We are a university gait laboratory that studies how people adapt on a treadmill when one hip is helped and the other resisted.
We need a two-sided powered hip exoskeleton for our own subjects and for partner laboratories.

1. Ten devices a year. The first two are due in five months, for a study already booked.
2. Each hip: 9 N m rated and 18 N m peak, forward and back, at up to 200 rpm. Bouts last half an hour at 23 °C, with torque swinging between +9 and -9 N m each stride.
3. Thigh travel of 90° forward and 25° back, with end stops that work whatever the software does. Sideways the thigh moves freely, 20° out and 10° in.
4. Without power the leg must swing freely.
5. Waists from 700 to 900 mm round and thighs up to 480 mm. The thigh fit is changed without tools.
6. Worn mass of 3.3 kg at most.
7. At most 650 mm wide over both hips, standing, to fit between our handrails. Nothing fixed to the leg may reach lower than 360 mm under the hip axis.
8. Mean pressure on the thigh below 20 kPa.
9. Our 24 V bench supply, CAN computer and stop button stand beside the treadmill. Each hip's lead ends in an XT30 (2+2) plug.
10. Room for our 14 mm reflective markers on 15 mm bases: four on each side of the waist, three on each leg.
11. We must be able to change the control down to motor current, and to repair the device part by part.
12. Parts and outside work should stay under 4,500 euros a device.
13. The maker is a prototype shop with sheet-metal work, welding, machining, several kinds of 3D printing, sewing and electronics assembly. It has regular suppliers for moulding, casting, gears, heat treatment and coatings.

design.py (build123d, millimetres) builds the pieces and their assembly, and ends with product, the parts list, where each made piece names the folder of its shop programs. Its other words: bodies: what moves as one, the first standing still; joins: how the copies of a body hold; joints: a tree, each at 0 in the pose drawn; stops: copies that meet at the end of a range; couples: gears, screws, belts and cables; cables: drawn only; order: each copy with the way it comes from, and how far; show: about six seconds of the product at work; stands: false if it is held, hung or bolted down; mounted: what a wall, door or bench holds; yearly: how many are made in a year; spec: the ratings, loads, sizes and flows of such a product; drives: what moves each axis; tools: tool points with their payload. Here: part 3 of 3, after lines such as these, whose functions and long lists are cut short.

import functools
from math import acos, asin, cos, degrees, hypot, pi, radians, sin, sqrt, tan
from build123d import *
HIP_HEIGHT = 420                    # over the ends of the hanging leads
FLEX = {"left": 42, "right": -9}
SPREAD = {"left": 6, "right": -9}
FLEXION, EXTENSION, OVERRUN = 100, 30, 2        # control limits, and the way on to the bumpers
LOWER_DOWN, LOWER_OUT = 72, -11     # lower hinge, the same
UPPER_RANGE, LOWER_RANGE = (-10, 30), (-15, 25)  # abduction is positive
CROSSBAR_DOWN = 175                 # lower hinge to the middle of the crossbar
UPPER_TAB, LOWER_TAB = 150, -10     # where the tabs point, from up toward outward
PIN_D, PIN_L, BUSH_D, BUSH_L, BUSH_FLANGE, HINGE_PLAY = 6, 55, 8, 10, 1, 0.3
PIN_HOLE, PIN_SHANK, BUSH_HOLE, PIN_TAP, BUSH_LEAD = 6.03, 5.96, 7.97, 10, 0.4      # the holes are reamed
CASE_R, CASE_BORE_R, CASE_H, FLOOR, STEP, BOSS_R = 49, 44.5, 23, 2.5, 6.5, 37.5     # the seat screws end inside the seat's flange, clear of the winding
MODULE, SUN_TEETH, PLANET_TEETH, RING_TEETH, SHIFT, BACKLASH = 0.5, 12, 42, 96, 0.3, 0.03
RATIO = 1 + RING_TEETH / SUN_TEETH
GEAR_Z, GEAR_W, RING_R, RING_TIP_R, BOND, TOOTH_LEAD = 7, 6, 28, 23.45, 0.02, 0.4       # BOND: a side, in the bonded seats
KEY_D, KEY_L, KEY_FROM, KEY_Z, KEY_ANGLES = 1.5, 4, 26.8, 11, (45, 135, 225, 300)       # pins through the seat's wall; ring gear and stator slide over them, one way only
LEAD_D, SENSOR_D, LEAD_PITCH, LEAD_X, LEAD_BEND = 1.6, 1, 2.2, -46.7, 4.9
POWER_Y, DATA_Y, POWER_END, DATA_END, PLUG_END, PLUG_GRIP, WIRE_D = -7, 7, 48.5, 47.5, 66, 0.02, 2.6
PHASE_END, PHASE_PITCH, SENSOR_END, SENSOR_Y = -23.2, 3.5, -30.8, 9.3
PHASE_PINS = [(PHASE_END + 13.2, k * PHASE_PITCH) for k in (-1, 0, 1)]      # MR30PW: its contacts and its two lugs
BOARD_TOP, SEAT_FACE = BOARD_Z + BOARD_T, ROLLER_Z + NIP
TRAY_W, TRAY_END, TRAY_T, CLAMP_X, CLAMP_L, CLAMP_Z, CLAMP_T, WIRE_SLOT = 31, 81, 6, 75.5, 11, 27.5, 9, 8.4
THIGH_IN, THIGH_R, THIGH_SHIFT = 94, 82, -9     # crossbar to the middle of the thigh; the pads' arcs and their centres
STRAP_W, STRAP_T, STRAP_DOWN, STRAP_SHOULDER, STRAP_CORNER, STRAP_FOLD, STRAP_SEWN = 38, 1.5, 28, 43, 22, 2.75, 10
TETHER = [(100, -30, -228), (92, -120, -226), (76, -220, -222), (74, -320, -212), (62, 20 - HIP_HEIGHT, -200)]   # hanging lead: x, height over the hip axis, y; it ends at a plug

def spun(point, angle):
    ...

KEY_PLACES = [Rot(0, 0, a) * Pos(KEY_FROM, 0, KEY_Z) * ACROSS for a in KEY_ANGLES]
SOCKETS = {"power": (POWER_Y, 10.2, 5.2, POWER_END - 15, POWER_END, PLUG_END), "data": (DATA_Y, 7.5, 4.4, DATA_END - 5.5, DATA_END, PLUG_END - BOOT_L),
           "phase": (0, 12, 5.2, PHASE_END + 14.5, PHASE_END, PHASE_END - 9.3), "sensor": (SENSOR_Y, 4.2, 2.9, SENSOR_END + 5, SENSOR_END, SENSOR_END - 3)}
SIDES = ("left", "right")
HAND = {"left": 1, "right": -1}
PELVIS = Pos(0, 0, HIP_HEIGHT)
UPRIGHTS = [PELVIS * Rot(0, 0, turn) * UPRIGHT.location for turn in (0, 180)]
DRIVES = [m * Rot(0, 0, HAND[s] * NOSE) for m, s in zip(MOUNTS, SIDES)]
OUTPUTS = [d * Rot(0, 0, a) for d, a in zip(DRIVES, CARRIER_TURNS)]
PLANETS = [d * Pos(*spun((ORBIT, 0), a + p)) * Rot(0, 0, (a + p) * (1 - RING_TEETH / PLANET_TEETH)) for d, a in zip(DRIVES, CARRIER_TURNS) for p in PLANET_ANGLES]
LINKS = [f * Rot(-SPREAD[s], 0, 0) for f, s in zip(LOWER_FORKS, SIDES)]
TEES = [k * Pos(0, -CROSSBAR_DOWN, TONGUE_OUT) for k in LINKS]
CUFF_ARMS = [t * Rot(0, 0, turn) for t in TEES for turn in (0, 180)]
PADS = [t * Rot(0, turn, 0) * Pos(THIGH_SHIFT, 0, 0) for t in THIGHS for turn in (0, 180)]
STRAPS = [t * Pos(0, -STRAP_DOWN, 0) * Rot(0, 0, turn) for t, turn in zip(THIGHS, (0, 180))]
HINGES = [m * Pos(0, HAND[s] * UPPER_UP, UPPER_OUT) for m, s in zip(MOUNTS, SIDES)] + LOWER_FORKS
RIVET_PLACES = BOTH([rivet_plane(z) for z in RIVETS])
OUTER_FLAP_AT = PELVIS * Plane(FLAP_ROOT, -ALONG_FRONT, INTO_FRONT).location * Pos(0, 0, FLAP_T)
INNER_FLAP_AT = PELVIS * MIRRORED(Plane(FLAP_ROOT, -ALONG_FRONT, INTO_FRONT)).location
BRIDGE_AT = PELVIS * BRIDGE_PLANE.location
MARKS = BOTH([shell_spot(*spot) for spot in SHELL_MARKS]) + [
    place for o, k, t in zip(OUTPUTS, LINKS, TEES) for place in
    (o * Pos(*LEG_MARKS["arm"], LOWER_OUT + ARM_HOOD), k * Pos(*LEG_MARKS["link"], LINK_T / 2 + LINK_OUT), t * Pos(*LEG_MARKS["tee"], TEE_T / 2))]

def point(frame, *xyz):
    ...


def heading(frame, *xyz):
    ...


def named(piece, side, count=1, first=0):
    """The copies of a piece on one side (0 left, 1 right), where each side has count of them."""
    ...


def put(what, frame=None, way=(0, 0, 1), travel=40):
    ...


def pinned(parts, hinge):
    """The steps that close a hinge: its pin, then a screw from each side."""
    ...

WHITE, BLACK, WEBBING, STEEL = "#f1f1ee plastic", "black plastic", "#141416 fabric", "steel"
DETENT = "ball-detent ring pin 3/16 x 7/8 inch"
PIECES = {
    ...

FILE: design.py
    "Ring key": {"bought": "heavy coiled spring pin ISO 8748 1.5 x 4", "material": "steel", "finish": STEEL, "grams": 0.05},
    "Output dowel": {"bought": "ISO2338 3x8"},
    "Stop pin": {"bought": "hardened dowel pin ISO 8734 8 m6 x 16", "material": "steel", "finish": STEEL, "grams": 6.2},
    "Mount dowel": {"bought": "ISO2338 8x10"},
    "Mount sleeve": {"bought": "flanged steel compression limiter for M3, 3.4 x 6 x 5, flange 9", "material": "steel", "finish": "zinc steel", "grams": 1},
    "Gap pad": {"bought": "soft insulating thermal pad 16 x 16 x 3, 3 W/mK", "material": "silicone", "finish": "grey rubber", "grams": 2},
    "Seat dowel": {"bought": "ISO2338 2.5x6"},
    "Output sleeve": {"bought": "steel spacer sleeve 4.3 x 7 x 10", "material": "steel", "finish": "zinc steel", "grams": 1.9},
    "Encoder magnet": {"bought": "diametral encoder magnet 8 x 2, N35H", "material": "steel", "finish": "nickel", "grams": 0.75},
    "Power socket": {"bought": "board socket XT30PW, 15 A, 30 A peak", "material": "PA6", "finish": "yellow plastic", "grams": 1.5},
    "Data socket": {"bought": "board socket JST GH, 3 pins", "material": "PA6", "finish": "beige plastic", "grams": 0.3},
    "Phase socket": {"bought": "board socket MR30PW, 3 pins, 15 A, 30 A peak", "material": "PA6", "finish": "yellow plastic", "grams": 2},
    "Phase plug": {"bought": "cable plug MR30, 3 pins, 15 A, 30 A peak", "material": "PA6", "finish": "yellow plastic", "grams": 1.5},
    "Sensor socket": {"bought": "board socket JST SH, 2 pins", "material": "PA6", "finish": "beige plastic", "grams": 0.1},
    "Sensor plug": {"bought": "cable plug JST SH, 2 pins", "material": "PA6", "finish": "beige plastic", "grams": 0.05},
    "Power plug": {"bought": "cable plug XT30U with boot, 15 A, 30 A peak", "material": "PA6", "finish": BLACK, "grams": 2},
    "Data plug": {"bought": "cable plug JST GH with boot, 3 pins", "material": "PA6", "finish": BLACK, "grams": 1},
    "Tether plug": {"bought": "cable plug XT30 (2+2), 24 V 15 A, 30 A peak, and CAN", "material": "PA6", "finish": BLACK, "grams": 3},
    "Light pipe": {"bought": "light pipe 3 x 10, blue", "material": "PC", "finish": "#1f7bff plastic", "grams": 0.1},
    "Hinge bush": {"bought": "flanged polymer bush 6 x 8 x 10", "material": "acetal (POM)", "finish": "light grey plastic", "grams": 0.5},

    "Hinge pin": {"bought": "pivot pin 6 x 55, tapped M4 at both ends", "material": "stainless steel 420", "finish": "stainless steel", "grams": 10,
                  "threads": [{"male": False, "d": 4, "pitch": 0.7, "from": [0, 0, s * PIN_L / 2], "to": [0, 0, s * (PIN_L / 2 - PIN_TAP)]} for s in (-1, 1)]},
    "Hinge screw": {"bought": "ISO7380 M4x8", "finish": "stainless steel"},
    "Detent pin": {"bought": DETENT, "material": "stainless steel 304", "finish": "stainless steel", "grams": 5},
    "Pull ring": {"bought": DETENT, "material": "stainless steel 304", "finish": "stainless steel", "grams": 1},
    "Strap buckle": {"bought": "webbing loop buckle 38 mm", "material": "acetal (POM)", "finish": "#3a3632 plastic", "grams": 3},
    "Marker": {"bought": "reflective motion capture marker 14 mm on an adhesive base", "material": "ABS", "finish": "#9a9c9c plastic", "grams": 1.5},
    "Flap rivet": {"bought": "RIVET 4x6"},
    "Bridge insert": {"bought": "INSERT M4x6"},
    "Tray insert": {"bought": "INSERT M3x4"},
    "Bridge washer": {"bought": "ISO7089 M4"},
    "Upright washer": {"bought": "ISO7089 M5"},
    "Bridge screw": {"bought": "ISO7380 M4x12"},
    "Upright screw": {"bought": "ISO7380 M5x20"},
    "Mount screw": {"bought": "ISO7380 M3x10"},
    "Board screw": {"bought": "ISO7380 M2.5x6"},
    "Block screw": {"bought": "ISO4762 M3x8", "finish": "blackened steel"},
    "Tray screw": {"bought": "ISO4762 M3x10", "finish": "blackened steel"},
    "Cover screw": {"bought": "ISO4762 M2x10", "finish": "stainless steel"},
    "Output screw": {"bought": "ISO7380 M4x20"},
    "Seat screw": {"bought": "ISO10642 M2.5x12"},
    "Cap screw": {"bought": "ISO10642 M2.5x8"},
    "Clamp screw": {"bought": "ISO10642 M2.5x8"},
}

bodies, joins, joints, stops, couples, drives, cables, order, finishing = {"pelvis": ["Left shell-1"]}, [], [], [], [], [], [], [], []
IN, OUT = (0, 0, -1), (0, 0, 1)
RATED, PEAK = 9, 18     # N m at the hip
CUFF_FORCE = 1000 * PEAK / (LOWER_DOWN + CROSSBAR_DOWN + STRAP_DOWN)

# Screws are set with medium threadlocker, but for those that set the fit and hold the leads; gears and needles run in grease.

# Electrics, the same for each hip.
# Motor rail: 24 V from the bench supply (shunt clamp, latching stop button, 15 A time-lag fuse a hip), 10 A mean and short peaks of 21 A; the red and black
#   1.5 mm2 pair runs from the tether plug to the XT30 socket J1. The stop button opens this rail, and the drive goes limp;
#   the logic goes off with it, so the hip is zeroed again with the wearer upright.
#   What the motor returns when the rail is open goes into a 26 V suppressor on the board, and at 28 V a comparator shuts the bridges off.
# Link: fifteen 10 uF ceramics beside the bridges and two hybrid polymer cans bear the ripple, 5 A rated and 11 A peak.
# Board rails: 12 V, 20 mA for the gate drivers and 3.3 V, 0.1 A for the logic, both made on the driver board.
# Motor: three 0.8 mm2 PTFE leads, 12.5 A rated and 27.5 A peak, from the stator behind the lead guide to the MR30 socket J3. There is no brake.
# Encoder: a 14-bit chip on the driver board over the rotor's magnet. Lamp: on the board, under the light pipe.
# Heat: 17 W at 9 N m (winding 0.11 ohm line to line). It passes through the seat and the gap pads into the case, and from there through the windows
#   in the surround's floor, the surround and the cover: 3.4 K/W and 450 J/K in all. The winding's thermistor (a twin lead to the socket J4) and a second one
#   at the bridges cut the current back from 80 C and 60 C, and shut the bridges off 20 C above that.
# Duty: 9 N m is the rating of motor and gearing. In the closed surround, in a room of 23 C, it lasts about 22 minutes from cold, and 7 N m lasts for good;
#   a stride that swings between +9 and -9 N m is 6.4 N m rms.
# Limits: until the hip is zeroed the drive gives 2 N m and 120 degrees a second at most. After that its speed is tapered so that it can brake
#   before each limit, and a blow on a bumper shuts the bridges off.
# Commands: CAN and its ground in the dark lead, from the tether plug to the socket J2; a crystal times the bus. The computer stands by the treadmill.
for n, side in enumerate(SIDES):
    one = lambda piece: named(piece, n)[0]
    some = lambda piece, count, first=0: named(piece, n, count, first)
    drive, output, link, tee, upright = DRIVES[n], OUTPUTS[n], LINKS[n], TEES[n], UPRIGHTS[n]
    shell, liner, surround = (f"{side.title()} {piece}-1" for piece in ("shell", "liner", "surround"))
    upper_bushes, lower_bushes = some("Hinge bush", 2), some("Hinge bush", 2, 4)
    upper_pin, lower_pin = (some("Hinge pin", 1, first) + some("Hinge screw", 2, 2 * first) for first in (0, 2))
    keys, sleeves = some("Ring key", len(KEY_ANGLES)), some("Output sleeve", 6)
    limiters, dowels, gap_pads, bumpers = some("Mount sleeve", 6), some("Mount dowel", 2), some("Gap pad", 3), some("Stop bumper", 2)
    sockets = [one(f"{kind.title()} socket") for kind in SOCKETS]
    straps = [*map(one, ("Buckle strap", "Thigh strap", "Lap hook tape", "Tail hook tape"))]
    shell_marks, leg_marks = some("Marker", 4), some("Marker", 3, 8)
    planets, needles, axles = some("Planet", 3), some("Needle bearing", 3), some("Planet pin", 3)
    arms, pads, foams = some("Cuff arm", 2), some("Thigh pad", 2), some("Pad foam", 2)
    pins, rings = (some(piece, 3) + some(piece, 2, 6) for piece in ("Detent pin", "Pull ring"))
    actuator, carrier, rotor, thigh = (f"{side} {name}" for name in ("actuator", "output", "rotor", "thigh"))
    hip, upper, lower = (f"{side} {name}" for name in ("hip", "upper hinge", "lower hinge"))

    bodies[actuator] = [surround, *upper_pin, *keys, *sockets, *limiters, *dowels, *gap_pads, *some("Mount screw", 6), *some("Seat screw", 8), *some("Board screw", 4), *some("Cover screw", 8), *map(one, (
        "Housing", "Output bearing outer", "Bearing retainer", "Ring gear seat", "Ring gear", "Stator", "Rotor bearing outer", "Back plate", "Driver board",
        "Felt seal", "Stop pin", "Seat dowel", "Lead guide", "Phase plug", "Sensor plug", "Cover", "Light pipe", "Power plug", "Data plug", "Tray insert", "Cable cap", "Tray screw"))]
    bodies[carrier] = [*map(one, ("Carrier", "Output bearing inner", "Sun bearing outer", "Carrier cap", "Clamp washer", "Output arm", "Hub plate")), *axles, *sleeves, *bumpers, *lower_pin, leg_marks[0],
                       *some("Cap screw", 3), *some("Clamp screw", 3), *some("Output dowel", 3), *some("Output screw", 6)]
    bodies[rotor] = [*map(one, ("Sun pinion", "Rotor hub", "Rotor ring", "Encoder magnet", "Rotor bearing inner", "Sun bearing inner"))]
    bodies[thigh] = [*map(one, ("Thigh link", "Tee block", "Strap buckle")), *straps, *lower_bushes, *arms, *pads, *foams, *pins, *rings, *leg_marks[1:]]

    joins += [[one(a), one(b), how] for a, b, how in (
        ("Ring gear", "Ring gear seat", "glue"), ("Stator", "Ring gear seat", "glue"), ("Rotor bearing outer", "Ring gear seat", "press"), ("Sun bearing outer", "Carrier", "press"),
        ("Rotor ring", "Rotor hub", "glue"), ("Sun pinion", "Rotor hub", "press"), ("Encoder magnet", "Rotor hub", "glue"),
        ("Light pipe", "Cover", "glue"), ("Upright", "Hinge block", "glue"), ("Felt seal", "Bearing retainer", "glue"), ("Stop pin", "Housing", "press"), ("Seat dowel", "Housing", "press"),
        ("Lead guide", "Housing", "glue"),      # bedded in silicone, with the leads
        ("Power plug", "Power socket", "press"), ("Phase plug", "Phase socket", "press"), ("Sensor plug", "Sensor socket", "press"),
        ("Data plug", "Data socket", "press"),      # it latches
        ("Rotor bearing inner", "Sun pinion", "press"), ("Sun bearing inner", "Sun pinion", "press"),       # push fits on js5 journals
        ("Buckle strap", "Strap buckle", "sew"), ("Lap hook tape", "Thigh strap", "sew"), ("Tail hook tape", "Thigh strap", "sew"))]
    joins += [[c, one("Driver board"), "solder"] for c in sockets] + [[c, one("Output arm"), "press"] for c in sleeves]
    joins += [[c, surround, "press"] for c in limiters] + [[c, one("Housing"), "press"] for c in dowels]
    joins += [[c, one("Output arm"), "glue"] for c in bumpers]        # by the heel only: they can't ride up against the retainer, and the nose is free to give
    joins += [[c, one("Back plate"), "glue"] for c in gap_pads]       # by their tacky side
    joins += [[one("Tray insert"), surround, "press"]] + [[c, shell, "press"] for c in some("Bridge insert", 2)]       # knurled and set hot
    joins += [[c, shell, "glue"] for c in [liner, *shell_marks]] + [[a, b, "glue"] for a, b in zip(foams, pads)]
    joins += [[c, one(on), "glue"] for c, on in zip(leg_marks, ("Output arm", "Thigh link", "Tee block"))]
    joins += [[c, one("Hinge block"), "press"] for c in upper_bushes] + [[c, one("Thigh link"), "press"] for c in lower_bushes]
    joins += [[c, one("Carrier"), "press"] for c in axles + some("Output dowel", 3)] + [[a, b, "press"] for a, b in zip(needles, planets)]
    joins += [[c, one("Ring gear seat"), "press"] for c in keys]
    joins += [[a, b, "snap"] for a, b in zip(pins, [one("Tee block")] * 3 + pads)]      # each pin's ball springs out behind its piece
    joins += [[a, b, "snap"] for a, b in zip(pins, [one("Thigh link"), *arms[::-1], *arms])]        # the ball only clicks through these, and the pin holds them in shear

    centre, forward, lower_range = point(drive, 0, 0, 0), [0, 1, 0], [a - SPREAD[side] for a in LOWER_RANGE]
    joints += [
        {"name": upper, "type": "hinge", "on": "pelvis", "moves": actuator, "at": point(HINGES[n], 0, 0, 0), "axis": [-HAND[side], 0, 0], "range": UPPER_RANGE, "holds_by": "load"},
        {"name": hip, "type": "hinge", "on": actuator, "moves": carrier, "at": centre, "axis": forward, "range": [-EXTENSION - FLEX[side], FLEXION - FLEX[side]]},
        {"name": lower, "type": "hinge", "on": carrier, "moves": thigh, "at": point(link, 0, 0, 0), "axis": heading(link, -1, 0, 0), "range": lower_range, "holds_by": "load"},
        {"name": rotor, "type": "hinge", "on": actuator, "moves": rotor, "at": centre, "axis": forward}]
    stops += [{"joint": upper, "at": a, "between": [one("Hinge block"), surround]} for a in UPPER_RANGE]
    stops += [{"joint": lower, "at": a, "between": [one("Thigh link"), one("Output arm")]} for a in lower_range]
    for k, place in enumerate(PLANETS[3 * n:3 * n + 3]):
        name = f"{side} planet {k + 1}"
        bodies[name] = [planets[k], needles[k]]
        joints.append({"name": name, "type": "hinge", "on": carrier, "moves": name, "at": point(place, 0, 0, GEAR_Z), "axis": forward})
        couples.append({"follows": name, "drive": hip, "ratio": -RING_TEETH / PLANET_TEETH, "between": [planets[k], one("Ring gear")]})
    couples.append({"follows": rotor, "drive": hip, "ratio": RATIO, "between": [one("Sun pinion"), planets[0]]})
    drives.append({"joint": hip, "by": [one("Stator"), one("Rotor ring")], "rated": RATED, "peak": PEAK, "speed": 1200, "brake": False})

    bend_x, low, high = LEAD_X + LEAD_BEND, FLOOR + LEAD_D / 2 + 0.6, BOARD_TOP + LEAD_D / 2 + 0.4
    for k, (kind, pin_y) in enumerate([*(("phase", y) for _, y in PHASE_PINS), ("sensor", SENSOR_Y)]):
        y, (*_, height, _, _, plug_end) = (k - 1.5) * LEAD_PITCH, SOCKETS[kind]
        way = [((bend_x + 4.3, y, STEP), (-1, 0, -1.8)), ((bend_x, y, low), (-1, 0, 0)), ((LEAD_X, y, low + LEAD_BEND), OUT), ((LEAD_X, y, high - LEAD_BEND), OUT),
               ((bend_x, y, high), (1, 0, 0)), ((plug_end, pin_y, BOARD_TOP + height / 2), (1, 0, 0))]
        cables.append({"d": LEAD_D if kind == "phase" else SENSOR_D, "finish": "black rubber", "through": [[actuator, point(drive, *p), heading(drive, *d)] for p, d in way]})
    for y, off, finish in ((POWER_Y - 2.5, -1, "black rubber"), (POWER_Y + 2.5, 0, "red rubber"), (DATA_Y, 1, "#3a2a2a rubber")):
        held = [[actuator, point(drive, x, y, CLAMP_Z + WIRE_D / 2 + 0.05), heading(drive, 1, 0, 0)] for x in (PLUG_END, TRAY_END + 1)]
        hang = [Vector(x + HAND[side] * off * (WIRE_D + 0.6), HAND[side] * out, HIP_HEIGHT + z) for x, z, out in TETHER]
        ways = [Vector(0, 0, -1), *((c - a).normalized() for a, c in zip(hang, hang[2:])), Vector(0, 0, -1)]
        cables.append({"d": WIRE_D, "finish": finish, "through": held + [[actuator if k == 0 else "pelvis", list(p), list(w)] for k, (p, w) in enumerate(zip(hang, ways))]})

    group = lambda name, *steps: order.append({"group": f"{side} {name}", "steps": list(steps)})
    at = lambda name: [f"@{side} {name}"]
    group("bell", put([one("Rotor hub")]), put([one("Rotor ring")], drive, IN))
    group("motor", put([one("Ring gear seat")]), *[put([c], drive * k, OUT, 12) for c, k in zip(keys, KEY_PLACES)], put([one("Ring gear")], drive, IN),
          put([one("Rotor bearing outer"), one("Rotor bearing inner")], drive, IN),
          put([one("Stator")], drive), put([one("Sun pinion")], drive, IN), put(at("bell"), drive), put([one("Encoder magnet")], drive))
    for k in range(3):
        group(f"planet set {k + 1}", put([planets[k]]), put([needles[k]], drive))
    group("carrier", put([one("Carrier")]), put([one("Sun bearing outer"), one("Sun bearing inner")], drive), put(axles, drive), put(some("Output dowel", 3), drive, IN),
          *[put(at(f"planet set {k + 1}"), drive) for k in range(3)], put([one("Carrier cap")], drive), put(some("Cap screw", 3), drive))
    group("board", put([one("Driver board")]), put(sockets, drive))
    group("retainer", put([one("Bearing retainer")]), put([one("Felt seal")], drive, IN))
    group("dome", put([one("Cover")]), put([one("Light pipe")], drive))
    # The rotor is turned by hand as the motor is lowered, so that the chamfered teeth find their gaps; pilot and dowel then place the seat.
    # Meanwhile the tip bearing's inner ring stands on an anvil pin, which comes up through clamp washer and carrier.
    group("drive", put([one("Housing")]), put([one("Seat dowel")], drive), put([one("Stop pin"), *dowels], drive, IN),
          put([one("Output bearing outer"), one("Output bearing inner")], drive, IN), put(at("carrier"), drive, OUT, 50),
          put([one("Clamp washer")], drive, IN), put(some("Clamp screw", 3), drive, IN), put(at("motor"), drive), put(at("retainer"), drive, IN),
          put(some("Seat screw", 8), drive, IN), put([one("Back plate")], drive), put([one("Lead guide"), *gap_pads], drive), put(at("board"), drive), put(some("Board screw", 4), drive),
          put([one("Phase plug"), one("Sensor plug")], drive, (-1, 0, 0), 30), put(at("dome"), drive), put(some("Cover screw", 8), drive))
    for k in range(2):
        group(f"pad {k + 1}", put([pads[k]]), put([foams[k]], PADS[2 * n + k], (-1, 0, 0)))
    group("leg", put([one("Thigh link")]), put(lower_bushes[:1], link, (-1, 0, 0)), put(lower_bushes[1:], link, (1, 0, 0)), put([one("Tee block")], tee, (0, -1, 0), 80),
          *[put([arms[k]], CUFF_ARMS[2 * n + k], (1, 0, 0), 50) for k in range(2)], *[put([pins[k], rings[k]], tee) for k in range(3)],
          *[put(at(f"pad {k + 1}"), tee, IN, 70) for k in range(2)], *[put([pins[3 + k], rings[3 + k]], PADS[2 * n + k], (1, 0, 0)) for k in range(2)],
          put(leg_marks[1:], tee), put([one("Strap buckle")], tee, IN), *[{"put": [c], "in_place": "threaded"} for c in straps])
    group("arm", put([one("Output arm")]), put(sleeves + bumpers, drive))
    group("module", put([surround]), put([one("Tray insert")], drive), put(limiters, drive, IN), put(at("drive"), drive, OUT, 60), put(some("Mount screw", 6), drive, IN),
          put(at("arm"), drive, IN), put([one("Hub plate")], drive, IN), put(some("Output screw", 6), drive, IN), put(leg_marks[:1], drive), put(at("leg"), output, (0, -1, 0)),
          *pinned(lower_pin, link), put([one("Power plug"), one("Data plug")], drive, (1, 0, 0)), put([one("Cable cap")], drive), put([one("Tray screw")], drive))
    flap, flap_at = ("Outer flap-1", OUTER_FLAP_AT) if side == "left" else ("Inner flap-1", INNER_FLAP_AT)
    group("stay", put([one("Hinge block")]), put(upper_bushes[:1], HINGES[n], (-1, 0, 0)), put(upper_bushes[1:], HINGES[n], (1, 0, 0)),
          put([one("Upright")], upright, IN), put(some("Block screw", 2), upright))
    group("half", put([shell]), put(some("Bridge insert", 2), BRIDGE_AT), put([one("Backing plate")], upright, IN), put(at("stay"), upright),
          put(some("Upright washer", 2), upright), put(some("Upright screw", 2), upright), put([liner], PELVIS, (0, HAND[side], 0), 160),
          put([flap], RIVET_PLACES[2 * n], IN, 20), put(some("Flap rivet", 2), RIVET_PLACES[2 * n], OUT, 20),
          *[put([c], MARKS[4 * n + k]) for k, c in enumerate(shell_marks)])
    finishing += [put(at("module"), upright, (0, *spun((1, 0), UPPER_TAB))), *pinned(upper_pin, HINGES[n]), put([one("Tether plug")], PELVIS, IN)]

order += [put(["@left half"]), put(["@right half"], PELVIS, IN, 250), put(["Rear bridge-1"], BRIDGE_AT), put(named("Bridge washer", 0, 4), BRIDGE_AT),
          put(named("Bridge screw", 0, 4), BRIDGE_AT), *finishing]


def stride(left, right, sway=0, seconds=0.7):
    move = {"left hip": left - FLEX["left"], "right hip": right - FLEX["right"]}
    for side in SIDES:
        move |= {f"{side} upper hinge": sway, f"{side} lower hinge": sway - SPREAD[side]}
    return {"move": move, "seconds": seconds}


product = {
    "name": "Powered hip exoskeleton",
    "yearly": 10,
    "pieces": PIECES,
    "bodies": bodies,
    "joins": joins,
    "joints": joints,
    "stops": stops,
    "couples": couples,
    "drives": drives,
    "cables": cables,
    "order": order,
    "tools": [{"on": f"Tee block-{n + 1}", "at": point(strap, 0, 0, 0), "payload_kg": 0} for n, strap in enumerate(STRAPS)],      # the cuffs push on the thighs and carry nothing
    "show": [stride(35, -15, 0, 0.3), stride(-15, 35), stride(35, -15), stride(-15, 35), stride(85, -5, 0, 1), stride(-5, 85, 0, 1), stride(0, 0), stride(0, 0, 14), stride(35, -15)],
    "stands": False,
    "mounted": ["Left shell-1", "Right shell-1"],       # worn, not bolted down: the wearer's pelvis carries the brace
    "spec": {
        "grams": 3300,
        "volts": 24,
        "loads": [{"joint": f"{side} hip", "newton_metres": PEAK} for side in SIDES]
        + [{"joint": f"{side} {hinge} hinge", "newton_metres": 15} for side in SIDES for hinge in ("upper", "lower")]      # on the stops: the whole device lifted by one cuff
        + [{"on": "Thigh pad-1", "newtons": round(CUFF_FORCE), "way": heading(PADS[0], 1, 0, 0), "at": point(PADS[0], THIGH_R, -STRAP_DOWN, 0)}],
    },
}
